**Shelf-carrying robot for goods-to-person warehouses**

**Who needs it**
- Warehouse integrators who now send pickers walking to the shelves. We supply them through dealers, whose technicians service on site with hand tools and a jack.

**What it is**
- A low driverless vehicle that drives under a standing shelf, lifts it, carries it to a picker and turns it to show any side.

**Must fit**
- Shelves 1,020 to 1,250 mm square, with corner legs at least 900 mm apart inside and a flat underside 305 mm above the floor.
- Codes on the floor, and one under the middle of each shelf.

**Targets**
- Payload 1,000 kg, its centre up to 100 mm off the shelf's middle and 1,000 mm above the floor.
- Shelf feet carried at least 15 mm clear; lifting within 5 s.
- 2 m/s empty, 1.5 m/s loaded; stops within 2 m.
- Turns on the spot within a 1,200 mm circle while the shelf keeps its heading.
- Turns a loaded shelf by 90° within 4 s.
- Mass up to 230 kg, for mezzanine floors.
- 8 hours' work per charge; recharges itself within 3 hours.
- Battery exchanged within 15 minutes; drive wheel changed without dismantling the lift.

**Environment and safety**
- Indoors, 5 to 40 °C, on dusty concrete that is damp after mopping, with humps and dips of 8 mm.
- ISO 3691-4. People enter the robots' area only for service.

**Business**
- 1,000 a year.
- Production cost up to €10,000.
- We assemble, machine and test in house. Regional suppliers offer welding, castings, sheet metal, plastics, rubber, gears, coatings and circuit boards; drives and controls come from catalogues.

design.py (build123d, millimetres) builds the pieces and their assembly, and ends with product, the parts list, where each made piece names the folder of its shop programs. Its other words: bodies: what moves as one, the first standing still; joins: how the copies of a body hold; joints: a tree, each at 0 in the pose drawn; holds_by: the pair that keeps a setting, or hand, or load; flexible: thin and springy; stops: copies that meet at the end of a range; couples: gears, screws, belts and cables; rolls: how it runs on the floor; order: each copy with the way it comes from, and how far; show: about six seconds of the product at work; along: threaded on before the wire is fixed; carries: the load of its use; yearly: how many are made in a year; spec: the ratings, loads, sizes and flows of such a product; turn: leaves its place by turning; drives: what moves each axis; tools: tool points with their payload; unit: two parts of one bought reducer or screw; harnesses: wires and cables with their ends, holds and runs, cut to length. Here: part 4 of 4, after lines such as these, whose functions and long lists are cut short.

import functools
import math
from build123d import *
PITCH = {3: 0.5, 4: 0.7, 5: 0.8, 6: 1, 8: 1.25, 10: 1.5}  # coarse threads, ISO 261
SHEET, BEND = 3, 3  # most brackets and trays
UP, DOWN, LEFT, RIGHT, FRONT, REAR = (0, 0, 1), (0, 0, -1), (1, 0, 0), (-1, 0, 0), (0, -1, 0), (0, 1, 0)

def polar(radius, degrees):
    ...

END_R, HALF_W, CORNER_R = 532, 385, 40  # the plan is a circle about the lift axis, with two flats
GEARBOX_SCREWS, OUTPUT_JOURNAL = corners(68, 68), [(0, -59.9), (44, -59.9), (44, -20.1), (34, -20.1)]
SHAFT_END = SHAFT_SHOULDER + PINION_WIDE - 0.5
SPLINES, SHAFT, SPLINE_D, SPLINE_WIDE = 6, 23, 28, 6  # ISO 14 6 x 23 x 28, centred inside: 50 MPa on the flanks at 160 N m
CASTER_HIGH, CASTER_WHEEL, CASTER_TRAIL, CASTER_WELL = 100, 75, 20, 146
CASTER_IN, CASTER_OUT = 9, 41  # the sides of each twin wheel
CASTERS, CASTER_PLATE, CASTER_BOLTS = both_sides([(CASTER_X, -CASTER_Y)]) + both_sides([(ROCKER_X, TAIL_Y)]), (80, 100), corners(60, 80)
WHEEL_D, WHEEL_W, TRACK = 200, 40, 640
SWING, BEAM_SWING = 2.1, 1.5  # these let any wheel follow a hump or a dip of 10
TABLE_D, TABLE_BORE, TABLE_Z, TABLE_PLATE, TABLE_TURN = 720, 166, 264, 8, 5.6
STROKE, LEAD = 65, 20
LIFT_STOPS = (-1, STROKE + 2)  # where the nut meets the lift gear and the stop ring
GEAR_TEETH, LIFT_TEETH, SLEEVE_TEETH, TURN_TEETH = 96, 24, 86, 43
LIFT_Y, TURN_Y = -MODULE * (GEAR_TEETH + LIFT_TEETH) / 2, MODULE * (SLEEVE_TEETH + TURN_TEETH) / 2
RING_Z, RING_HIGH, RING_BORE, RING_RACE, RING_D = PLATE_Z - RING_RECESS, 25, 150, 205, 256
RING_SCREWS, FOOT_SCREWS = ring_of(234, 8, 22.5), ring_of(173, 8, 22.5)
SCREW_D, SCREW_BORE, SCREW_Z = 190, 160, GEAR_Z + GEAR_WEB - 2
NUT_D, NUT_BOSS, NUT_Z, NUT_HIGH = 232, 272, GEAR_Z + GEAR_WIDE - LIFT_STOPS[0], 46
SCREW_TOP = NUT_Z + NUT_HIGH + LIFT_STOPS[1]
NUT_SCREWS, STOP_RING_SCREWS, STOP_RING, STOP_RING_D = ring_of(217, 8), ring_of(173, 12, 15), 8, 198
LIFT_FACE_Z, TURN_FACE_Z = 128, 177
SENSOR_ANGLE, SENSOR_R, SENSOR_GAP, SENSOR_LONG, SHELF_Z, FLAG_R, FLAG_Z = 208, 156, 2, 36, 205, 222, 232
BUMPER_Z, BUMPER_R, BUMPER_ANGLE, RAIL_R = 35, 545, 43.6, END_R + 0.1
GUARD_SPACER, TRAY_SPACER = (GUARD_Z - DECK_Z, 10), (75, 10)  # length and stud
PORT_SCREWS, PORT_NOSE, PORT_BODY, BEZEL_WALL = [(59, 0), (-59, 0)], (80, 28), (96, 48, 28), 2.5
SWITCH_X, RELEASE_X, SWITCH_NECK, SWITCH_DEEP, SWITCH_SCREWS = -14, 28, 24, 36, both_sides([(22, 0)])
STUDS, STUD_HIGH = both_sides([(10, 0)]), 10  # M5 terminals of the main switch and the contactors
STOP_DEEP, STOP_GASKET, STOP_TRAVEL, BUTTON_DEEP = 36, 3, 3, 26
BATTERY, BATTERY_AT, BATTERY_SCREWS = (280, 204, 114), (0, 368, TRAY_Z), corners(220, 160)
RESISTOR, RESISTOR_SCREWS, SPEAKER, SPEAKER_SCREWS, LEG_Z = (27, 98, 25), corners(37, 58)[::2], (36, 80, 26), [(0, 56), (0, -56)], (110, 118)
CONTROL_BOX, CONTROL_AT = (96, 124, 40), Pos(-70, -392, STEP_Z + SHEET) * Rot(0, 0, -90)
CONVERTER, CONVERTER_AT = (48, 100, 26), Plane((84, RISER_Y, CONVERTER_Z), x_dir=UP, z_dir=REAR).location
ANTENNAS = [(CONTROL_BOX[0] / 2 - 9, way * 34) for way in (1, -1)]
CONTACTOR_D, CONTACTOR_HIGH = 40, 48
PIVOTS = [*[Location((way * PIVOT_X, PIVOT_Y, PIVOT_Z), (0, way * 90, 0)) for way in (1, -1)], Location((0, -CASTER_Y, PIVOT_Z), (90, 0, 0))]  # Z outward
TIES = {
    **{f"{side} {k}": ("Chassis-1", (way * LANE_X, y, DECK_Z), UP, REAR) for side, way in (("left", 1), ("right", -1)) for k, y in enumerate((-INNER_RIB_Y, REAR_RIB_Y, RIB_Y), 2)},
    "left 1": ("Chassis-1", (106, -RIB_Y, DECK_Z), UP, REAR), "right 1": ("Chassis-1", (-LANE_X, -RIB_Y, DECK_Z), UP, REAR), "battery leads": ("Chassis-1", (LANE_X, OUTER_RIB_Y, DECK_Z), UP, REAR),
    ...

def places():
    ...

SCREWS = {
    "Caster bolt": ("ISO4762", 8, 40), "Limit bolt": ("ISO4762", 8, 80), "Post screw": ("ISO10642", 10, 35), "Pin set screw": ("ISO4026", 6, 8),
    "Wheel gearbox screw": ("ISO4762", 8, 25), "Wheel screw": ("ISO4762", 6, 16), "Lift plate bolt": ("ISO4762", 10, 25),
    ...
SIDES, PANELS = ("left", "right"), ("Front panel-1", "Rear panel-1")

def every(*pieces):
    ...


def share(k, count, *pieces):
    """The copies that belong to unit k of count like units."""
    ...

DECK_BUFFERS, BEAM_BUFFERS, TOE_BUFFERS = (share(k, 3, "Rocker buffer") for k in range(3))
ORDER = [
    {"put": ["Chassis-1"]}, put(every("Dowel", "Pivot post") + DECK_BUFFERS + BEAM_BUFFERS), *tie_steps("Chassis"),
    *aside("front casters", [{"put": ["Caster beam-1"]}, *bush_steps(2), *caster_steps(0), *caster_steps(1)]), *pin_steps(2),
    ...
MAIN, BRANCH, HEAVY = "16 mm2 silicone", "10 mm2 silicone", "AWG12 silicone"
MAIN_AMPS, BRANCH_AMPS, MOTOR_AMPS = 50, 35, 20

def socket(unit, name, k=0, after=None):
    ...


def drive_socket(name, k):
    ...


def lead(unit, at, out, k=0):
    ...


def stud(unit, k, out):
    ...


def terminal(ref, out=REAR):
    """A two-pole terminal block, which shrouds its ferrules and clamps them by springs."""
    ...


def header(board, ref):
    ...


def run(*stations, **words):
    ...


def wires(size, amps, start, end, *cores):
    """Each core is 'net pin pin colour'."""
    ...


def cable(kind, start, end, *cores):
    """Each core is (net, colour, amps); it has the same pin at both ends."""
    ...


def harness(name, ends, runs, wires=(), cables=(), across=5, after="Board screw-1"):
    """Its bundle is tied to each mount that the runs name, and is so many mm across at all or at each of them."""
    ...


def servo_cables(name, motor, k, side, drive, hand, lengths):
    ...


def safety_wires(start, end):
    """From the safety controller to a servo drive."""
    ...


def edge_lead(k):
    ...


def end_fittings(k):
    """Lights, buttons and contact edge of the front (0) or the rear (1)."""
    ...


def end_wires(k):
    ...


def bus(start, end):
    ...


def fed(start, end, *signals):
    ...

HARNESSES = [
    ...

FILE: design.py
    harness("Contactors", {"J2": terminal("J2"), "first": stud("Contactor-1", 0, (*polar(1, 215), 0)), "second": stud("Contactor-2", 1, (*polar(1, 165), 0)),
                           "safety": socket("Safety controller", "coils"), **{f"coil {k + 1}": lead("Contactor", (-CONTACTOR_D / 2, 0, 20), RIGHT, k) for k in (0, 1)}},
            [*[run(end, length, "left corner") for end, length in (("first", 107), ("second", 100), ("coil 1", 100), ("coil 2", 90))], run("J2", 205, [125, -275, 140], [160, -244, 90], "left corner"),
             run("left corner", 140, [150, -252, 64], "tray rear", 110, [42, -270, 110], "safety", cover="braid")],
            [*wires(MAIN, MAIN_AMPS, "J2", "first", "BAT 2 1 red"), *wires(MAIN, MAIN_AMPS, "J2", "second", "DRIVE 1 1 red"),
             *[wire for k in (1, 2) for wire in wires("AWG22", 0.13, "safety", f"coil {k}", f"K{k} {k} 1 red", f"GND {k + 4} 2 black", f"TEST{k} {k + 2} 3 yellow", f"MIRROR{k} {k + 6} 4 white")]], across={"left corner": 14, "tray rear": 6}),
    harness("Precharge", {"safety": socket("Safety controller", "precharge"), "board": header("Distribution", "J6")}, [run("safety", 165, [14, -325, 155], [22, -375, 168], "board", cover="twisted")],
            wires("AWG22", 0.02, "safety", "board", "PRECHARGE 1 1 orange", "GND 2 2 black")),
    harness("Front drive supply", {"J4": terminal("J4", LEFT), "drive": drive_socket("supply", 0)}, [run("J4", 130, [178, -390, 175], "drive")],
            wires(BRANCH, BRANCH_AMPS, "J4", "drive", "FRONT 1 1 red", "GND 2 2 black")),
    harness("Front drive safety", {"safety": socket("Safety controller", "front drive"), "drive": drive_socket("safety", 0)},
            [run("safety", 210, [-95, -310, 140], [-135, -332, 168], [-130, -366, 203], "drive", cover="braid")], safety_wires("safety", "drive")),
    *[harness(f"{name} braking resistor", {"resistor": lead("Braking resistor", (0, RESISTOR[1] / 2, 12), REAR, k), "drive": drive_socket("resistor", k)}, [way],
              wires(HEAVY, 10, "resistor", "drive", "CHOPPER 1 1 white", f"{name.upper()} 2 2 red"), after="Front bridge screw-1")
      for k, (name, way) in enumerate((("Front", run("resistor", 90, "drive")), ("Rear", run("resistor", 150, [172, 400, 170], "drive", cover="sleeve"))))],
    harness("Charging", {"port": lead("Charging port", (PORT_BODY[0] / 2, 0, -21), LEFT), "battery": socket("Battery", "charge")}, [run("port", 160, [-160, 480, 114], "battery")],
            wires(HEAVY, 20, "port", "battery", "GND 1 1 black", "CHARGE 2 2 red"), after="Bezel screw-3"),
    harness("Charging pilot", {"port": lead("Charging port", (PORT_BODY[0] / 2, -16, -17), LEFT), "battery": socket("Battery", "pilot")}, [run("port", 95, [-104, 496, 100], "battery", cover="twisted")],
            wires("AWG22", 0.05, "port", "battery", "DOCKED 1 1 white", "GND 2 2 black", "CHARGER_H 3 3 yellow", "CHARGER_L 4 4 green"), after="Bezel screw-3"),
    harness("Converter supply", {"board": header("Distribution", "J5"), "converter": lead("Converter", (CONVERTER[0] / 2, 42, 12), LEFT)}, [run("converter", 165, [130, -335, 160], [120, -385, 170], "board")],
            wires("AWG20", 2.6, "board", "converter", "AUX 1 1 red", "GND 2 2 black")),
    harness("Controls", {"converter": lead("Converter", (17, -CONVERTER[1] / 2, 10), FRONT), "control": socket("Control box", "panel"), "safety": socket("Safety controller", "panel"),
                         **{ref: header("Panel", ref) for ref in ("J1", "J2", "J3")}},
            [*[run(ref, 95, "right corner", cover="twisted") for ref in ("J1", "J2", "J3")], run("right corner", 205, [-165, -246, 85], [-135, -275, 95], [-110, -314, 110], "riser", cover="twisted"),
             run("riser", 75, "control", cover="twisted"), run("riser", 60, "safety", cover="twisted"), run("riser", 100, "converter")],
            [*wires("AWG18", 4.7, "converter", "J1", "IN24 1 1 red", "GND 2 2 black"),
             *[wire for ref, unit, rail, amps in (("J2", "control", "+24V", 0.9), ("J3", "safety", "SAFE24", 2.8))
               for wire in wires("AWG22", amps, ref, unit, f"{rail} 1 1 red", "GND 2 2 black", "CANH 3 3 yellow", "CANL 4 4 green")]], across=6),
    harness("Lift sensors", {**{f"sensor {k + 1}": lead("Proximity sensor", (0, 0, SENSOR_LONG), UP, k) for k in range(3)}, **{f"J{k + 4}": header("Panel", f"J{k + 4}") for k in range(3)}},
            [run(f"sensor {k + 1}", down, "sensors", over, [-240 - 15 * (2 - k), -180, 98], f"J{k + 4}") for k, (down, over) in enumerate(((105, 180), (170, 165), (165, 162)))],
            cables=[cable("3x0.14 cable", f"sensor {k}", f"J{k + 3}", ("SENSOR24", "brown", 0.02), (f"SENSE{k}", "black", 0.01), ("GND", "blue", 0.02)) for k in (1, 2, 3)], across=7.5),
    harness("Cameras", {"upper": lead("Code camera", (0, -20, 16), FRONT), "lower": lead("Code camera", (0, -20, 16), FRONT, 1),
                        "upper port": socket("Control box", "camera up", after="Board screw-1"), "lower port": socket("Control box", "camera down", after="Board screw-1")},
            [run("upper", 205, [3, -53, 110], "under the plate", cover="braid"), run("lower", 172, [-3, -49, 100], "under the plate", cover="braid"),
             run("under the plate", 200, [-8, -135, 44], [-70, -176, 38], "cameras", cover="braid"), run("cameras", 165, [-110, -275, 120], "upper port"), run("cameras", 175, [-117, -277, 120], "lower port")],
            cables=[fed(camera, f"{camera} port", "D+", "D-") for camera in ("upper", "lower")], across=8, after="Lift plate bolt-1"),
    harness("Drive bus", {"control": socket("Control box", "bus"), "drive": drive_socket("bus front", 0)}, [run("control", 150, [-172, -398, 178], "drive")], cables=[bus("control", "drive")]),
    harness("Front loom", {**end_fittings(0), "sensor": lead("Obstacle sensor", (-PORT_BODY[0] / 2, 16, -22), RIGHT), "zones": socket("Safety controller", "sensor")},
            [run("stop", 220, [235, -390, 165], [170, -452, 152], "tray left", 192, "tray right", 130, [-142, -440, 143], "control box", 250, [-175, -332, 135], [-280, -318, 112], "panel", cover="braid"),
             run("left light", 150, "tray left"), run("start", 170, [185, -430, 180], "tray left"), run("right light", 150, "tray right"), run("control box", 120, "safety"),
             run("sensor", 200, [-135, -470, 146], "control box"), run("control box", 160, [-125, -290, 150], "zones"), run("edge", 192, [152, -452, 70], [158, -460, 130], [134, -458, 150], "tray left")],
            end_wires(0), [fed("sensor", "zones", "SLOW", "STOP")], across={"tray left": 6, "tray right": 6, "control box": 9}),
    edge_lead(0), edge_lead(1),
    harness("Rear loom", {**end_fittings(1), "speaker": lead("Speaker", (-10, -SPEAKER[1] / 2, 16), FRONT), "J9": header("Panel", "J9"), "release": socket("Brake release button", "contacts"),
                          "front drive": drive_socket("bus rear", 0), "rear drive": drive_socket("bus front", 1),
                          "drive outputs": socket("Safety controller", "rear drive"), "drive inputs": drive_socket("safety", 1)},
            [run("right light", 150, "bridge top left", 125, "rear drive back", 125, "bridge top right", 195, [-186, 392, 130], "bridge right", cover="braid"),
             run("release", 130, [184, 404, 165], "bridge top left"),
             run("left light", 220, "bridge right"), run("start", 180, "bridge right"),
             run("stop", 200, [-205, 390, 130], "bridge right", 105, "right 4", 95, "right 3", 130, "right lane", 111, "sensor bracket", 55, "right 2", 104, "right 1", 230, [-135, -256, 120], [-60, -258, 145],
                 "safety", cover="braid"),
             run("right 1", 175, [-135, -252, 108], [-85, -255, 132], "drive outputs", cover="braid"), run("drive inputs", 250, [-134, 272, 208], [-150, 246, 160], [-158, 272, 100], "right 4", cover="braid"),
             run("edge", 155, [-165, 445, 66], "bridge right"), run("speaker", 80, "right 4"), run("right 2", 175, [-240, -200, 100], "panel"), run("right 2", 180, [-240, -214, 96], "J9"),
             run("rear drive", 235, [-128, 268, 192], [-140, 238, 160], [-150, 266, 105], "right 4"), run("right 2", 280, [-156, -232, 110], [-135, -255, 190], "front drive")],
            [*end_wires(1), *wires("AWG22", 0.4, "J9", "speaker", "SPK+ 1 1 red", "SPK- 2 2 black"), *wires("AWG22", 0.01, "safety", "release", "TEST_C 7 1 yellow", "FREE 8 2 white"),
             *safety_wires("drive outputs", "drive inputs")], [bus("front drive", "rear drive")], across=10.5),
    harness("Battery bus", {"drive": drive_socket("bus rear", 1), "battery": socket("Battery", "bus", after="Battery tray screw-1")}, [run("drive", 170, [-185, 395, 180], "battery")],
            cables=[bus("drive", "battery")]),
    *servo_cables("Left wheel", "Wheel servo motor", 0, 0, 0, "left", (200, 160)), *servo_cables("Right wheel", "Wheel servo motor", 1, 0, 1, "right", (200, 165)),
    *servo_cables("Lift", "Lift servo motor", 0, -1, 0, "right", (200, 170)), *servo_cables("Turntable", "Turntable servo motor", 0, 1, 1, "left", (205, 180)),
]

# ---------------------------------------------------------------- product
def made(piece, material, finish, folder=None):
    return {piece: {"folder": folder or piece.lower().replace(" ", "_"), "material": material, "finish": finish}}


def bought(name, material, finish, grams, threads=()):
    return {"bought": name, "material": material, "finish": finish, "grams": grams, **({"threads": threads} if threads else {})}


def tapped(points, d, start, end, pitch=None, male=False):
    return [{"male": male, "d": d, "pitch": pitch or PITCH[d], "from": [x, y, start], "to": [x, y, end]} for x, y in points]


def gearmotor(axis, ratio, torque, brake, output, threads=()):
    """The servo gives 2.39 N m at 3000 rpm; torque is the gearbox's rating at its output, and brake the motor's. The encoder needs no battery."""
    name = (f"right-angle planetary servo gearmotor {ratio}:1, 48 V 750 W, output {torque} N m at {3000 // ratio} rpm, brake {brake * ratio:g} N m, "
            f"multi-turn absolute encoder, {output}")
    return {f"{axis} gearbox": bought(name, ALUMINIUM, "aluminium", 2900, tapped(GEARBOX_SCREWS, 8, 0, -16)),
            f"{axis} servo motor": bought(name, ALUMINIUM, "black paint", 3000), f"{axis} gearbox output": bought(name, ALLOY, "bright steel", 600, threads)}


def hexagon_spacer(long, stud):
    return bought(f"hexagon spacer M5 x {long}, male-female, 10 across flats", STEEL, "zinc steel", round(0.68 * long), tapped([(0, 0)], 5, 0, -stud, male=True) + tapped([(0, 0)], 5, long, long - 12))


def hinge(name, on, at, axis):
    return {"name": name, "type": "hinge", "on": on, "moves": name, "at": at, "axis": axis}


ALUMINIUM, CAST_ALUMINIUM, SHEET_ALUMINIUM, STEEL, ALLOY = "aluminium 6061-T6", "aluminium A356", "aluminium 5052-H32", "mild steel S235", "alloy steel 42CrMo4"
CASTER = "twin-wheel swivel castor 75 x 32, polyurethane, ball bearings, 500 kg"
SLEWING_RING = "four-point contact slewing ring bearing 150 x 256 x 25, sealed, static 120 kN"
# Made to order, preloaded in four-point contact, since the nut alone guides the table. Two turns of 10 mm balls bear about 400 kN at rest;
# 1000 kg that stands 100 off the axis and is braked at 1 m/s2 loads them like 52 kN
BALL_SCREW = "hollow ball screw and nut 190 x 20, bore 160, with wipers, 95 kN"  # not a catalogue size
STOP_BUTTON = "emergency stop button 22 mm, low 32 mm head, twist release, 2 NC"
START_BUTTON = "panel push button 16 mm, momentary, domed, 3 A"
LIGHT_STRIP = "LED strip cast in polyurethane, blue, 24 V 4 W"  # bonded by its edge with an elastic polyurethane adhesive
SPLINED, SHAFT_TAP = f"splined shaft {SPLINES} x {SHAFT} x {SPLINE_D}", tapped([(0, 0)], 8, SHAFT_END, SHAFT_END - 20)

product = {
    "name": "Shelf-lifting warehouse robot (AGV), 1000 kg",
    "yearly": 1000,
    "pieces": {
        **made("Chassis", "ductile iron", "#8c8e91 paint"), **made("Top cover", "ABS", "silver paint"),
        **made("Front panel", "PC-ABS", "#151517 plastic"), **made("Rear panel", "PC-ABS", "#151517 plastic"), **made("Hood peg", "ABS", "black plastic"), **made("Wing peg", "ABS", "black plastic"),
        **made("Lens left", "PC", "#1e90ff plastic"), **made("Lens right", "PC", "#1e90ff plastic"), **made("Window bezel", "ABS", "black plastic"),
        **made("Bumper rail", "aluminium 6063-T6", "black anodised aluminium"), **made("Cover bracket", "steel DC01", "zinc steel"), **made("Port bracket", STEEL, "black paint"),
        **made("Switch bracket", STEEL, "black paint"), **made("Wing post", STEEL, "zinc steel"), **made("Gear guard", SHEET_ALUMINIUM, "black paint"),
        # The hub, the rockers and the caster beam are A356-T6
        **made("Turntable plate", ALUMINIUM, "#3c3c3e paint"), **made("Pad", "rubber NBR", "black rubber"), **made("Turntable hub", CAST_ALUMINIUM, "black paint"),
        **made("Lift plate", ALUMINIUM, "aluminium"), **made("Lift gear", ALLOY, "blackened steel"), **made("Toothed sleeve", ALLOY, "blackened steel"),
        **made("Lift pinion", ALLOY, "blackened steel"), **made("Turntable pinion", ALLOY, "blackened steel"), **made("Stop ring", STEEL, "blackened steel"),
        **made("Motor plate", ALUMINIUM, "aluminium"), **made("Short pillar", STEEL, "zinc steel"), **made("Long pillar", STEEL, "zinc steel"),
        **made("Sensor bracket", STEEL, "zinc steel"), **made("Camera post", STEEL, "black paint"),
        **made("Rocker left", CAST_ALUMINIUM, "aluminium"), **made("Rocker right", CAST_ALUMINIUM, "aluminium"), **made("Axle", ALLOY, "nickel"), **made("Wheel centre", "ductile iron", "cast iron"),
        **made("Tyre", "TPU", "#c8641e plastic"), **made("Pivot pin", "hardened shaft steel", "bright steel"), **made("Pivot post", "steel C45", "zinc steel"),
        **made("Bearing spacer", STEEL, "zinc steel"), **made("Rocker buffer", "rubber NBR", "black rubber"), **made("Limit sleeve", STEEL, "zinc steel"),
        **made("Caster beam", CAST_ALUMINIUM, "aluminium"),
        **made("Front bridge", SHEET_ALUMINIUM, "aluminium"), **made("Rear bridge", SHEET_ALUMINIUM, "aluminium"), **made("Battery tray", SHEET_ALUMINIUM, "aluminium"),
        **made("Electronics tray", SHEET_ALUMINIUM, "aluminium"), **made("Contactor link", "copper", "tin"),
        **made("Corner tray", SHEET_ALUMINIUM, "aluminium"), **made("Distribution board", "FR4", "green plastic"), **made("Panel board", "FR4", "green plastic"),
        **gearmotor("Wheel", 15, 33, 3.2, "hollow output 20"), **gearmotor("Lift", 15, 33, 3.2, SPLINED, SHAFT_TAP),
        **gearmotor("Turntable", 75, 115, 2, SPLINED, SHAFT_TAP),  # the smaller brake slips below the 160 N m that this gearbox bears
        "Caster plate": bought(CASTER, STEEL, "zinc steel", 500), "Caster fork": bought(CASTER, STEEL, "zinc steel", 700), "Caster wheel": bought(CASTER, "PA6", "#c8641e plastic", 350),
        "Slewing ring outer": bought(SLEWING_RING, ALLOY, "bright steel", 3100, tapped(RING_SCREWS, 8, 0, RING_HIGH - 2)),
        "Slewing ring inner": bought(SLEWING_RING, ALLOY, "bright steel", 2700),
        "Ball screw": bought(BALL_SCREW, ALLOY, "blackened steel", 7800, tapped(FOOT_SCREWS, 6, 0, 13) + tapped(STOP_RING_SCREWS, 6, SCREW_TOP - SCREW_Z, SCREW_TOP - SCREW_Z - 14)),
        "Ball nut": bought(BALL_SCREW, ALLOY, "bright steel", 5600, tapped(NUT_SCREWS, 6, NUT_HIGH, NUT_HIGH - 16)),
        "Pivot bush": bought("flanged composite bush 20 x 23 x 21.5, flange 30", "mild steel strip with sintered bronze and PTFE lining", "tin-plated steel", 19.6),
        "Wheel bearing outer ring": {"bought": "BEARING 6205"}, "Wheel bearing inner ring": {"bought": "BEARING 6205"},
        "Bore circlip": bought("retaining clip for a bore of 52, 2 thick", "spring steel", "blackened spring steel", 8.8) | {"flexible": True},
        "Shaft circlip": bought("retaining clip for a shaft of 25, 1.2 thick", "spring steel", "blackened spring steel", 1.8) | {"flexible": True},
        "Axle key": bought("round-ended feather key 6 x 6 x 50", "steel C45", "bright steel", 13.8),
        **dict.fromkeys(("Pinion washer", "Limit washer"), bought("shaft end disc 35 x 8.4 x 4, hardened", "steel C45", "blackened steel", 28)),
        "Motor plate washer": bought("thick washer 18 x 8.4 x 3, hardened", "steel C45", "blackened steel", 4.7),
        "Dowel": {"bought": "ISO2338 8x20"}, "Caster nut": {"bought": "ISO7040 M8"}, "Sensor nut": {"bought": "ISO4035 M8x1"},
        "Tray nut": {"bought": "CLINCH M4"}, "Bridge nut": {"bought": "CLINCH M4"}, "Leg nut": {"bought": "CLINCH M4"}, "Bracket nut": {"bought": "CLINCH M4"}, "Standoff": {"bought": "STANDOFF M3x10"},
        **{piece: {"bought": f"{standard} {'M' * (standard != 'TAPPING')}{d}x{length}", **({"finish": "blackened steel"} if piece in ("Turntable screw", "Edge stop screw") else {})}
           for piece, (standard, d, length) in SCREWS.items() if piece != "Hem screw"},
        "Hem screw": bought("flanged button head screw M4 x 10, flange 9.4", "bolt steel 23MnB4", "blackened steel", 1.5, tapped([(0, 0)], 4, 0, -10, male=True)),
        "Tray stud": bought("shoulder screw 8 x 4, M6", ALLOY, "blackened steel", 9, tapped([(0, 0)], 6, 0, -11, male=True)),
        "Tray spacer": hexagon_spacer(*TRAY_SPACER), "Long guard spacer": hexagon_spacer(*GUARD_SPACER),
        "Grommet": bought("push-in rubber grommet for a 12 mm hole, 12 x 8, 3 mm panel", "rubber", "black rubber", 1) | {"flexible": True},
        "Battery": bought("lithium-ion battery 50 V 39 Ah in a steel case, with protection, 63 A fuse, switched and fused charging inlet, thermistors and CAN", STEEL, "#2d4f7c paint", 14000,
                          tapped(BATTERY_SCREWS, 4, 0, 9)),
        "Servo drive": bought("dual servo drive 48 V, 2 x 20 A rated and 60 A peak, with safe torque off, chopper, CAN, and inputs for logic and brake supply", ALUMINIUM, "black anodised aluminium", 750),
        "Braking resistor": bought("aluminium-housed braking resistor 1.5 ohm 150 W, 3 kJ a stop, with leads", ALUMINIUM, "aluminium", 180),
        "Control box": bought("navigation computer 24 V 15 W with inertial sensor, Wi-Fi and CAN", ALUMINIUM, "dark grey paint", 600, tapped(ANTENNAS, 6.35, CONTROL_BOX[2], CONTROL_BOX[2] + 7, 0.706, True)),
        "Antenna": bought("Wi-Fi stub antenna, SMA", "ABS", "black plastic", 9, tapped([(0, 0)], 6.35, 0, 8, 0.706)),
        "Safety controller": bought("safety controller 24 V 3 W, PL d, with timed outputs for contactors, torque off and brakes, feedback inputs and CAN", "PC", "yellow plastic", 300),
        "Converter": bought("DC-DC converter 48 V to 24 V 150 W, with leads", ALUMINIUM, "aluminium", 250),
        "Contactor": bought("sealed DC contactor 100 A, coil 24 V 3 W with suppressor, mirror contact", "PBT-GF30", "black plastic", 190, tapped(STUDS, 5, CONTACTOR_HIGH, CONTACTOR_HIGH + STUD_HIGH, male=True)),
        "Main switch": bought("battery main switch 60 V 100 A, key comes out when off", "PBT-GF30", "red plastic", 130,
                              tapped(STUDS, 5, -SWITCH_DEEP, -SWITCH_DEEP - STUD_HIGH, male=True) + tapped(SWITCH_SCREWS, 4, 0, -8)),
        "Terminal nut": {"bought": "ISO7040 M5"}, "Tie mount": bought("self-adhesive mount for a cable tie, 13 x 13", "PA6", "white plastic", 0.6),
        "Speaker": bought("boxed loudspeaker 8 ohm 3 W", "ABS", "black plastic", 70),
        "Obstacle sensor": bought("infrared obstacle sensor 24 V 2 W, slowing and stopping zones, 3 m", ALUMINIUM, "#3a3c40 paint", 200, tapped(PORT_SCREWS, 4, -SHEET, -SHEET - 8)),
        "Charging port": bought("docking charge socket 60 V 30 A, with funnels", "PBT-GF30", "black plastic", 220, tapped(PORT_SCREWS, 4, -SHEET, -SHEET - 8)),
        "Proximity sensor": bought("inductive proximity sensor M8, flush, 3 mm on steel and aluminium alike, PNP 24 V, with cable", "stainless steel 304", "stainless steel", 14, tapped([(0, 0)], 8, 0, SENSOR_LONG - 4, 1, True)),
        "Code camera": bought("code-reading camera with ring light, 24 V 3 W, RS-485", ALUMINIUM, "black anodised aluminium", 130),
        "Contact edge": bought("safety contact edge, hollow EPDM, 8k2, with lead", "rubber EPDM", "black rubber", 80),
        "Stop button body": bought(STOP_BUTTON, "PA6", "grey plastic", 25, tapped([(0, 0)], 22, 0, -14, 1.5, True)), "Stop button head": bought(STOP_BUTTON, "PA6", "#d01420 plastic", 8),
        "Stop button gasket": bought(STOP_BUTTON, "rubber NBR", "black rubber", 0.8), "Stop button nut": bought(STOP_BUTTON, "PA6", "black plastic", 3, tapped([(0, 0)], 22, 0, 5, 1.5)),
        **dict.fromkeys(("Start button", "Brake release button"), bought(START_BUTTON, "stainless steel 304", "stainless steel", 16, tapped([(0, 0)], 16, 0, -15, 1, True))),
        **dict.fromkeys(("Start button nut", "Brake release nut"), bought(START_BUTTON, "brass C360", "nickel", 2.4, tapped([(0, 0)], 16, 0, 3, 1))),
        "Light strip left": bought(LIGHT_STRIP, "TPU", "white plastic", 18), "Light strip right": bought(LIGHT_STRIP, "TPU", "white plastic", 18),
    },
    "bodies": {
        "chassis": ["Chassis-1"],
        **{f"{side} rocker": [f"Rocker {side}-1", TOE_BUFFERS[k]] + share(k + 2, 4, "Caster plate", "Caster nut", "Caster bolt") + share(k, 3, "Pivot bush")
           + share(k, 2, "Wheel bearing outer ring", "Bore circlip", "Wheel gearbox", "Wheel servo motor", "Wheel gearbox screw") for k, side in enumerate(SIDES)},
        "caster beam": ["Caster beam-1"] + share(0, 2, "Caster plate", "Caster nut", "Caster bolt") + share(2, 3, "Pivot bush"),
        **{f"{side} wheel": share(k, 2, "Axle", "Axle key", "Shaft circlip", "Wheel bearing inner ring", "Bearing spacer", "Wheel gearbox output", "Wheel centre", "Tyre", "Wheel screw")
           for k, side in enumerate(SIDES)},
        "lift screw": every("Ball screw", "Slewing ring inner", "Lift gear", "Lift gear screw", "Stop ring", "Stop ring screw"),
        "turntable": every("Ball nut", "Toothed sleeve", "Turntable hub", "Hub screw", "Turntable plate", "Turntable screw", "Pad"),
        **{f"{axis.lower()} pinion": every(f"{axis} pinion", f"{axis} gearbox output") + share(k, 2, "Pinion washer", "Pinion screw") for k, axis in enumerate(("Lift", "Turntable"))},
        **{f"caster {k + 1} swivel": share(k, 4, "Caster fork") for k in range(4)},
        **{f"caster wheel {k + 1}": share(k, 8, "Caster wheel") for k in range(8)},
        **{f"stop button {k + 1}": share(k, 2, "Stop button head") for k in (0, 1)},
    },
    "joins": [
        *[[name, host, "glue"] for name, (host, *_) in zip(every("Tie mount"), TIES.values())],
        *[[name, "Chassis-1", "press"] for name in every("Dowel")], *[[name, "Turntable plate-1", "glue"] for name in every("Pad")],
        *[[nut, bracket, "press"] for nut, bracket in zip(every("Bracket nut"), every("Cover bracket"))],
        *[[name, "Electronics tray-1", "press"] for name in every("Tray nut")[:6] + every("Standoff")[:5]],
        *[[name, "Corner tray-1", "press"] for name in every("Tray nut")[6:]], *[[name, "Corner tray-2", "press"] for name in every("Standoff")[5:]],
        *[[name, "Front bridge-1", "press"] for name in share(0, 2, "Bridge nut") + every("Leg nut")[:2]],
        *[[name, "Rear bridge-1", "press"] for name in share(1, 2, "Bridge nut") + every("Leg nut")[2:]],
        *[[name, host, "press"] for k, host in enumerate(every("Rocker left", "Rocker right", "Caster beam")) for name in share(k, 3, "Pivot bush")],
        *[[name, host, "glue"] for name, host in zip(every("Rocker buffer"), 4 * every("Chassis") + every("Rocker left", "Rocker right"))],
        *[[name, "Top cover-1", "glue"] for name in every("Hood peg")], *[[name, panel, "glue"] for k, panel in enumerate(PANELS) for name in share(k, 2, "Wing peg")],
        *[[name, host, "snap"] for name, host in zip(every("Grommet"), 4 * every("Gear guard") + every("Wing post"))],
        # A tyre holds by its bond to the blasted and primed rim; a contact edge's rubber foot is worked in behind its rail's lips
        *[[name, f"{host}-{k + 1}", how] for k in (0, 1) for piece, host, how in (
            ("Tyre", "Wheel centre", "overmould"), ("Wheel bearing inner ring", "Axle", "press"), ("Contact edge", "Bumper rail", "snap"),
            ("Light strip left", "Lens left", "glue"), ("Light strip right", "Lens right", "glue")) for name in share(k, 2, piece)],
    ],
    "joints": [
        *[hinge(f"{side} rocker", "chassis", list(pivot.position), RIGHT) | {"range": [-SWING, SWING]} for side, pivot in zip(SIDES, PIVOTS)],
        hinge("caster beam", "chassis", list(PIVOTS[2].position), FRONT) | {"range": [-BEAM_SWING, BEAM_SWING]},
        *[hinge(f"{side} wheel", f"{side} rocker", [way * TRACK / 2, 0, WHEEL_D / 2], LEFT) for side, way in zip(SIDES, (1, -1))],
        hinge("lift screw", "chassis", [0, 0, RING_Z + RING_HIGH / 2], UP),
        {"name": "lift", "type": "turn-slide", "on": "chassis", "moves": "turntable", "at": [0, 0, NUT_Z + NUT_HIGH / 2], "axis": UP, "range": {"slide": list(LIFT_STOPS), "turn": [-360, 360]}},
        hinge("lift pinion", "chassis", [0, LIFT_Y, LIFT_FACE_Z], UP), hinge("turntable pinion", "chassis", [0, TURN_Y, TURN_FACE_Z], UP),
        *[hinge(f"caster {k + 1} swivel", on, [*CASTERS[k], CASTER_HIGH - 16], UP) for k, on in enumerate(("caster beam", "caster beam", "left rocker", "right rocker"))],
        *[hinge(f"caster wheel {k + 1}", f"caster {k // 2 + 1} swivel", list((at * Pos(0, 0, (CASTER_IN + CASTER_OUT) / 2)).position), LEFT) for k, at in enumerate(places()["Caster wheel"])],
        *[{"name": f"stop button {k + 1}", "type": "slide", "on": "chassis", "moves": f"stop button {k + 1}", "at": list(at.position), "axis": list(-Plane(at).z_dir), "range": [0, STOP_TRAVEL],
           "holds_by": share(k, 2, "Stop button body", "Stop button head")} for k, at in enumerate(places()["Stop button head"])],
    ],
    "stops": [{"joint": f"{side} rocker", "at": at, "between": pair} for k, side in enumerate(SIDES)
              for at, pair in ((-SWING, [f"Rocker {side}-1", DECK_BUFFERS[k]]), (SWING, [TOE_BUFFERS[k], f"Limit washer-{k + 1}"]))]
             + [{"joint": "caster beam", "at": at, "between": ["Caster beam-1", buffer]} for at, buffer in zip((-BEAM_SWING, BEAM_SWING), BEAM_BUFFERS)]
             + [{"joint": "lift.slide", "at": at, "between": ["Ball nut-1", stop]} for at, stop in zip(LIFT_STOPS, ("Lift gear-1", "Stop ring-1"))],
    "couples": [
        {"follows": "lift screw", "drive": "lift.slide", "ratio": -360 / LEAD, "between": ["Ball screw-1", "Ball nut-1"], "unit": True},
        {"follows": "lift screw", "drive": "lift.turn", "ratio": 1, "between": ["Ball screw-1", "Ball nut-1"], "unit": True},  # to turn at one height, the screw goes round with the nut
        {"follows": "lift pinion", "drive": "lift screw", "ratio": -GEAR_TEETH / LIFT_TEETH, "between": ["Lift pinion-1", "Lift gear-1"]},
        {"follows": "turntable pinion", "drive": "lift.turn", "ratio": -SLEEVE_TEETH / TURN_TEETH, "between": ["Turntable pinion-1", "Toothed sleeve-1"]},
    ],
    "drives": [  # the servo drives limit their current to these peaks
        *[{"joint": f"{side} wheel", "by": share(k, 2, "Wheel gearbox", "Wheel gearbox output"), "rated": 33, "peak": 95, "speed": 1150, "brake": True} for k, side in enumerate(SIDES)],
        {"joint": "lift.slide", "by": ["Lift gearbox-1", "Lift gearbox output-1"], "rated": 30000, "peak": 60000, "speed": 16.7, "brake": True, "with": "lift.turn"},
        {"joint": "lift.turn", "by": ["Turntable gearbox-1", "Turntable gearbox output-1"], "rated": 220, "peak": 320, "speed": 120, "brake": True},
    ],
    "tools": [{"on": "Turntable plate-1", "at": [0, 0, TABLE_Z + TABLE_PLATE], "payload_kg": 1000}],
    "carries": [{"on": every("Pad"), "newtons": 9810}],
    "rolls": {"along": FRONT, "wheels": [*[[f"{side} wheel", f"Tyre-{k + 1}"] for k, side in enumerate(SIDES)], *[[f"caster wheel {k}", name] for k, name in enumerate(every("Caster wheel"), 1)]]},
    "spec": {"size": [2 * HALF_W, 2 * BUMPER_R, 275], "grams": 202000, "volts": 50, "watts": 240, "run_hours": 8},  # watts: the mean draw over a shift
    "harnesses": HARNESSES,
    "order": ORDER,
    "show": [{"move": {"roll": 400}, "seconds": 1.2}, {"light": True, "seconds": 0.3}, {"move": {"lift.slide": STROKE}, "seconds": 1.5}, {"move": {"lift.turn": 90}, "seconds": 1.2},
             {"move": {"roll": 0}, "seconds": 1.2}, {"move": {"lift.slide": 0}, "seconds": 1.2}],
}
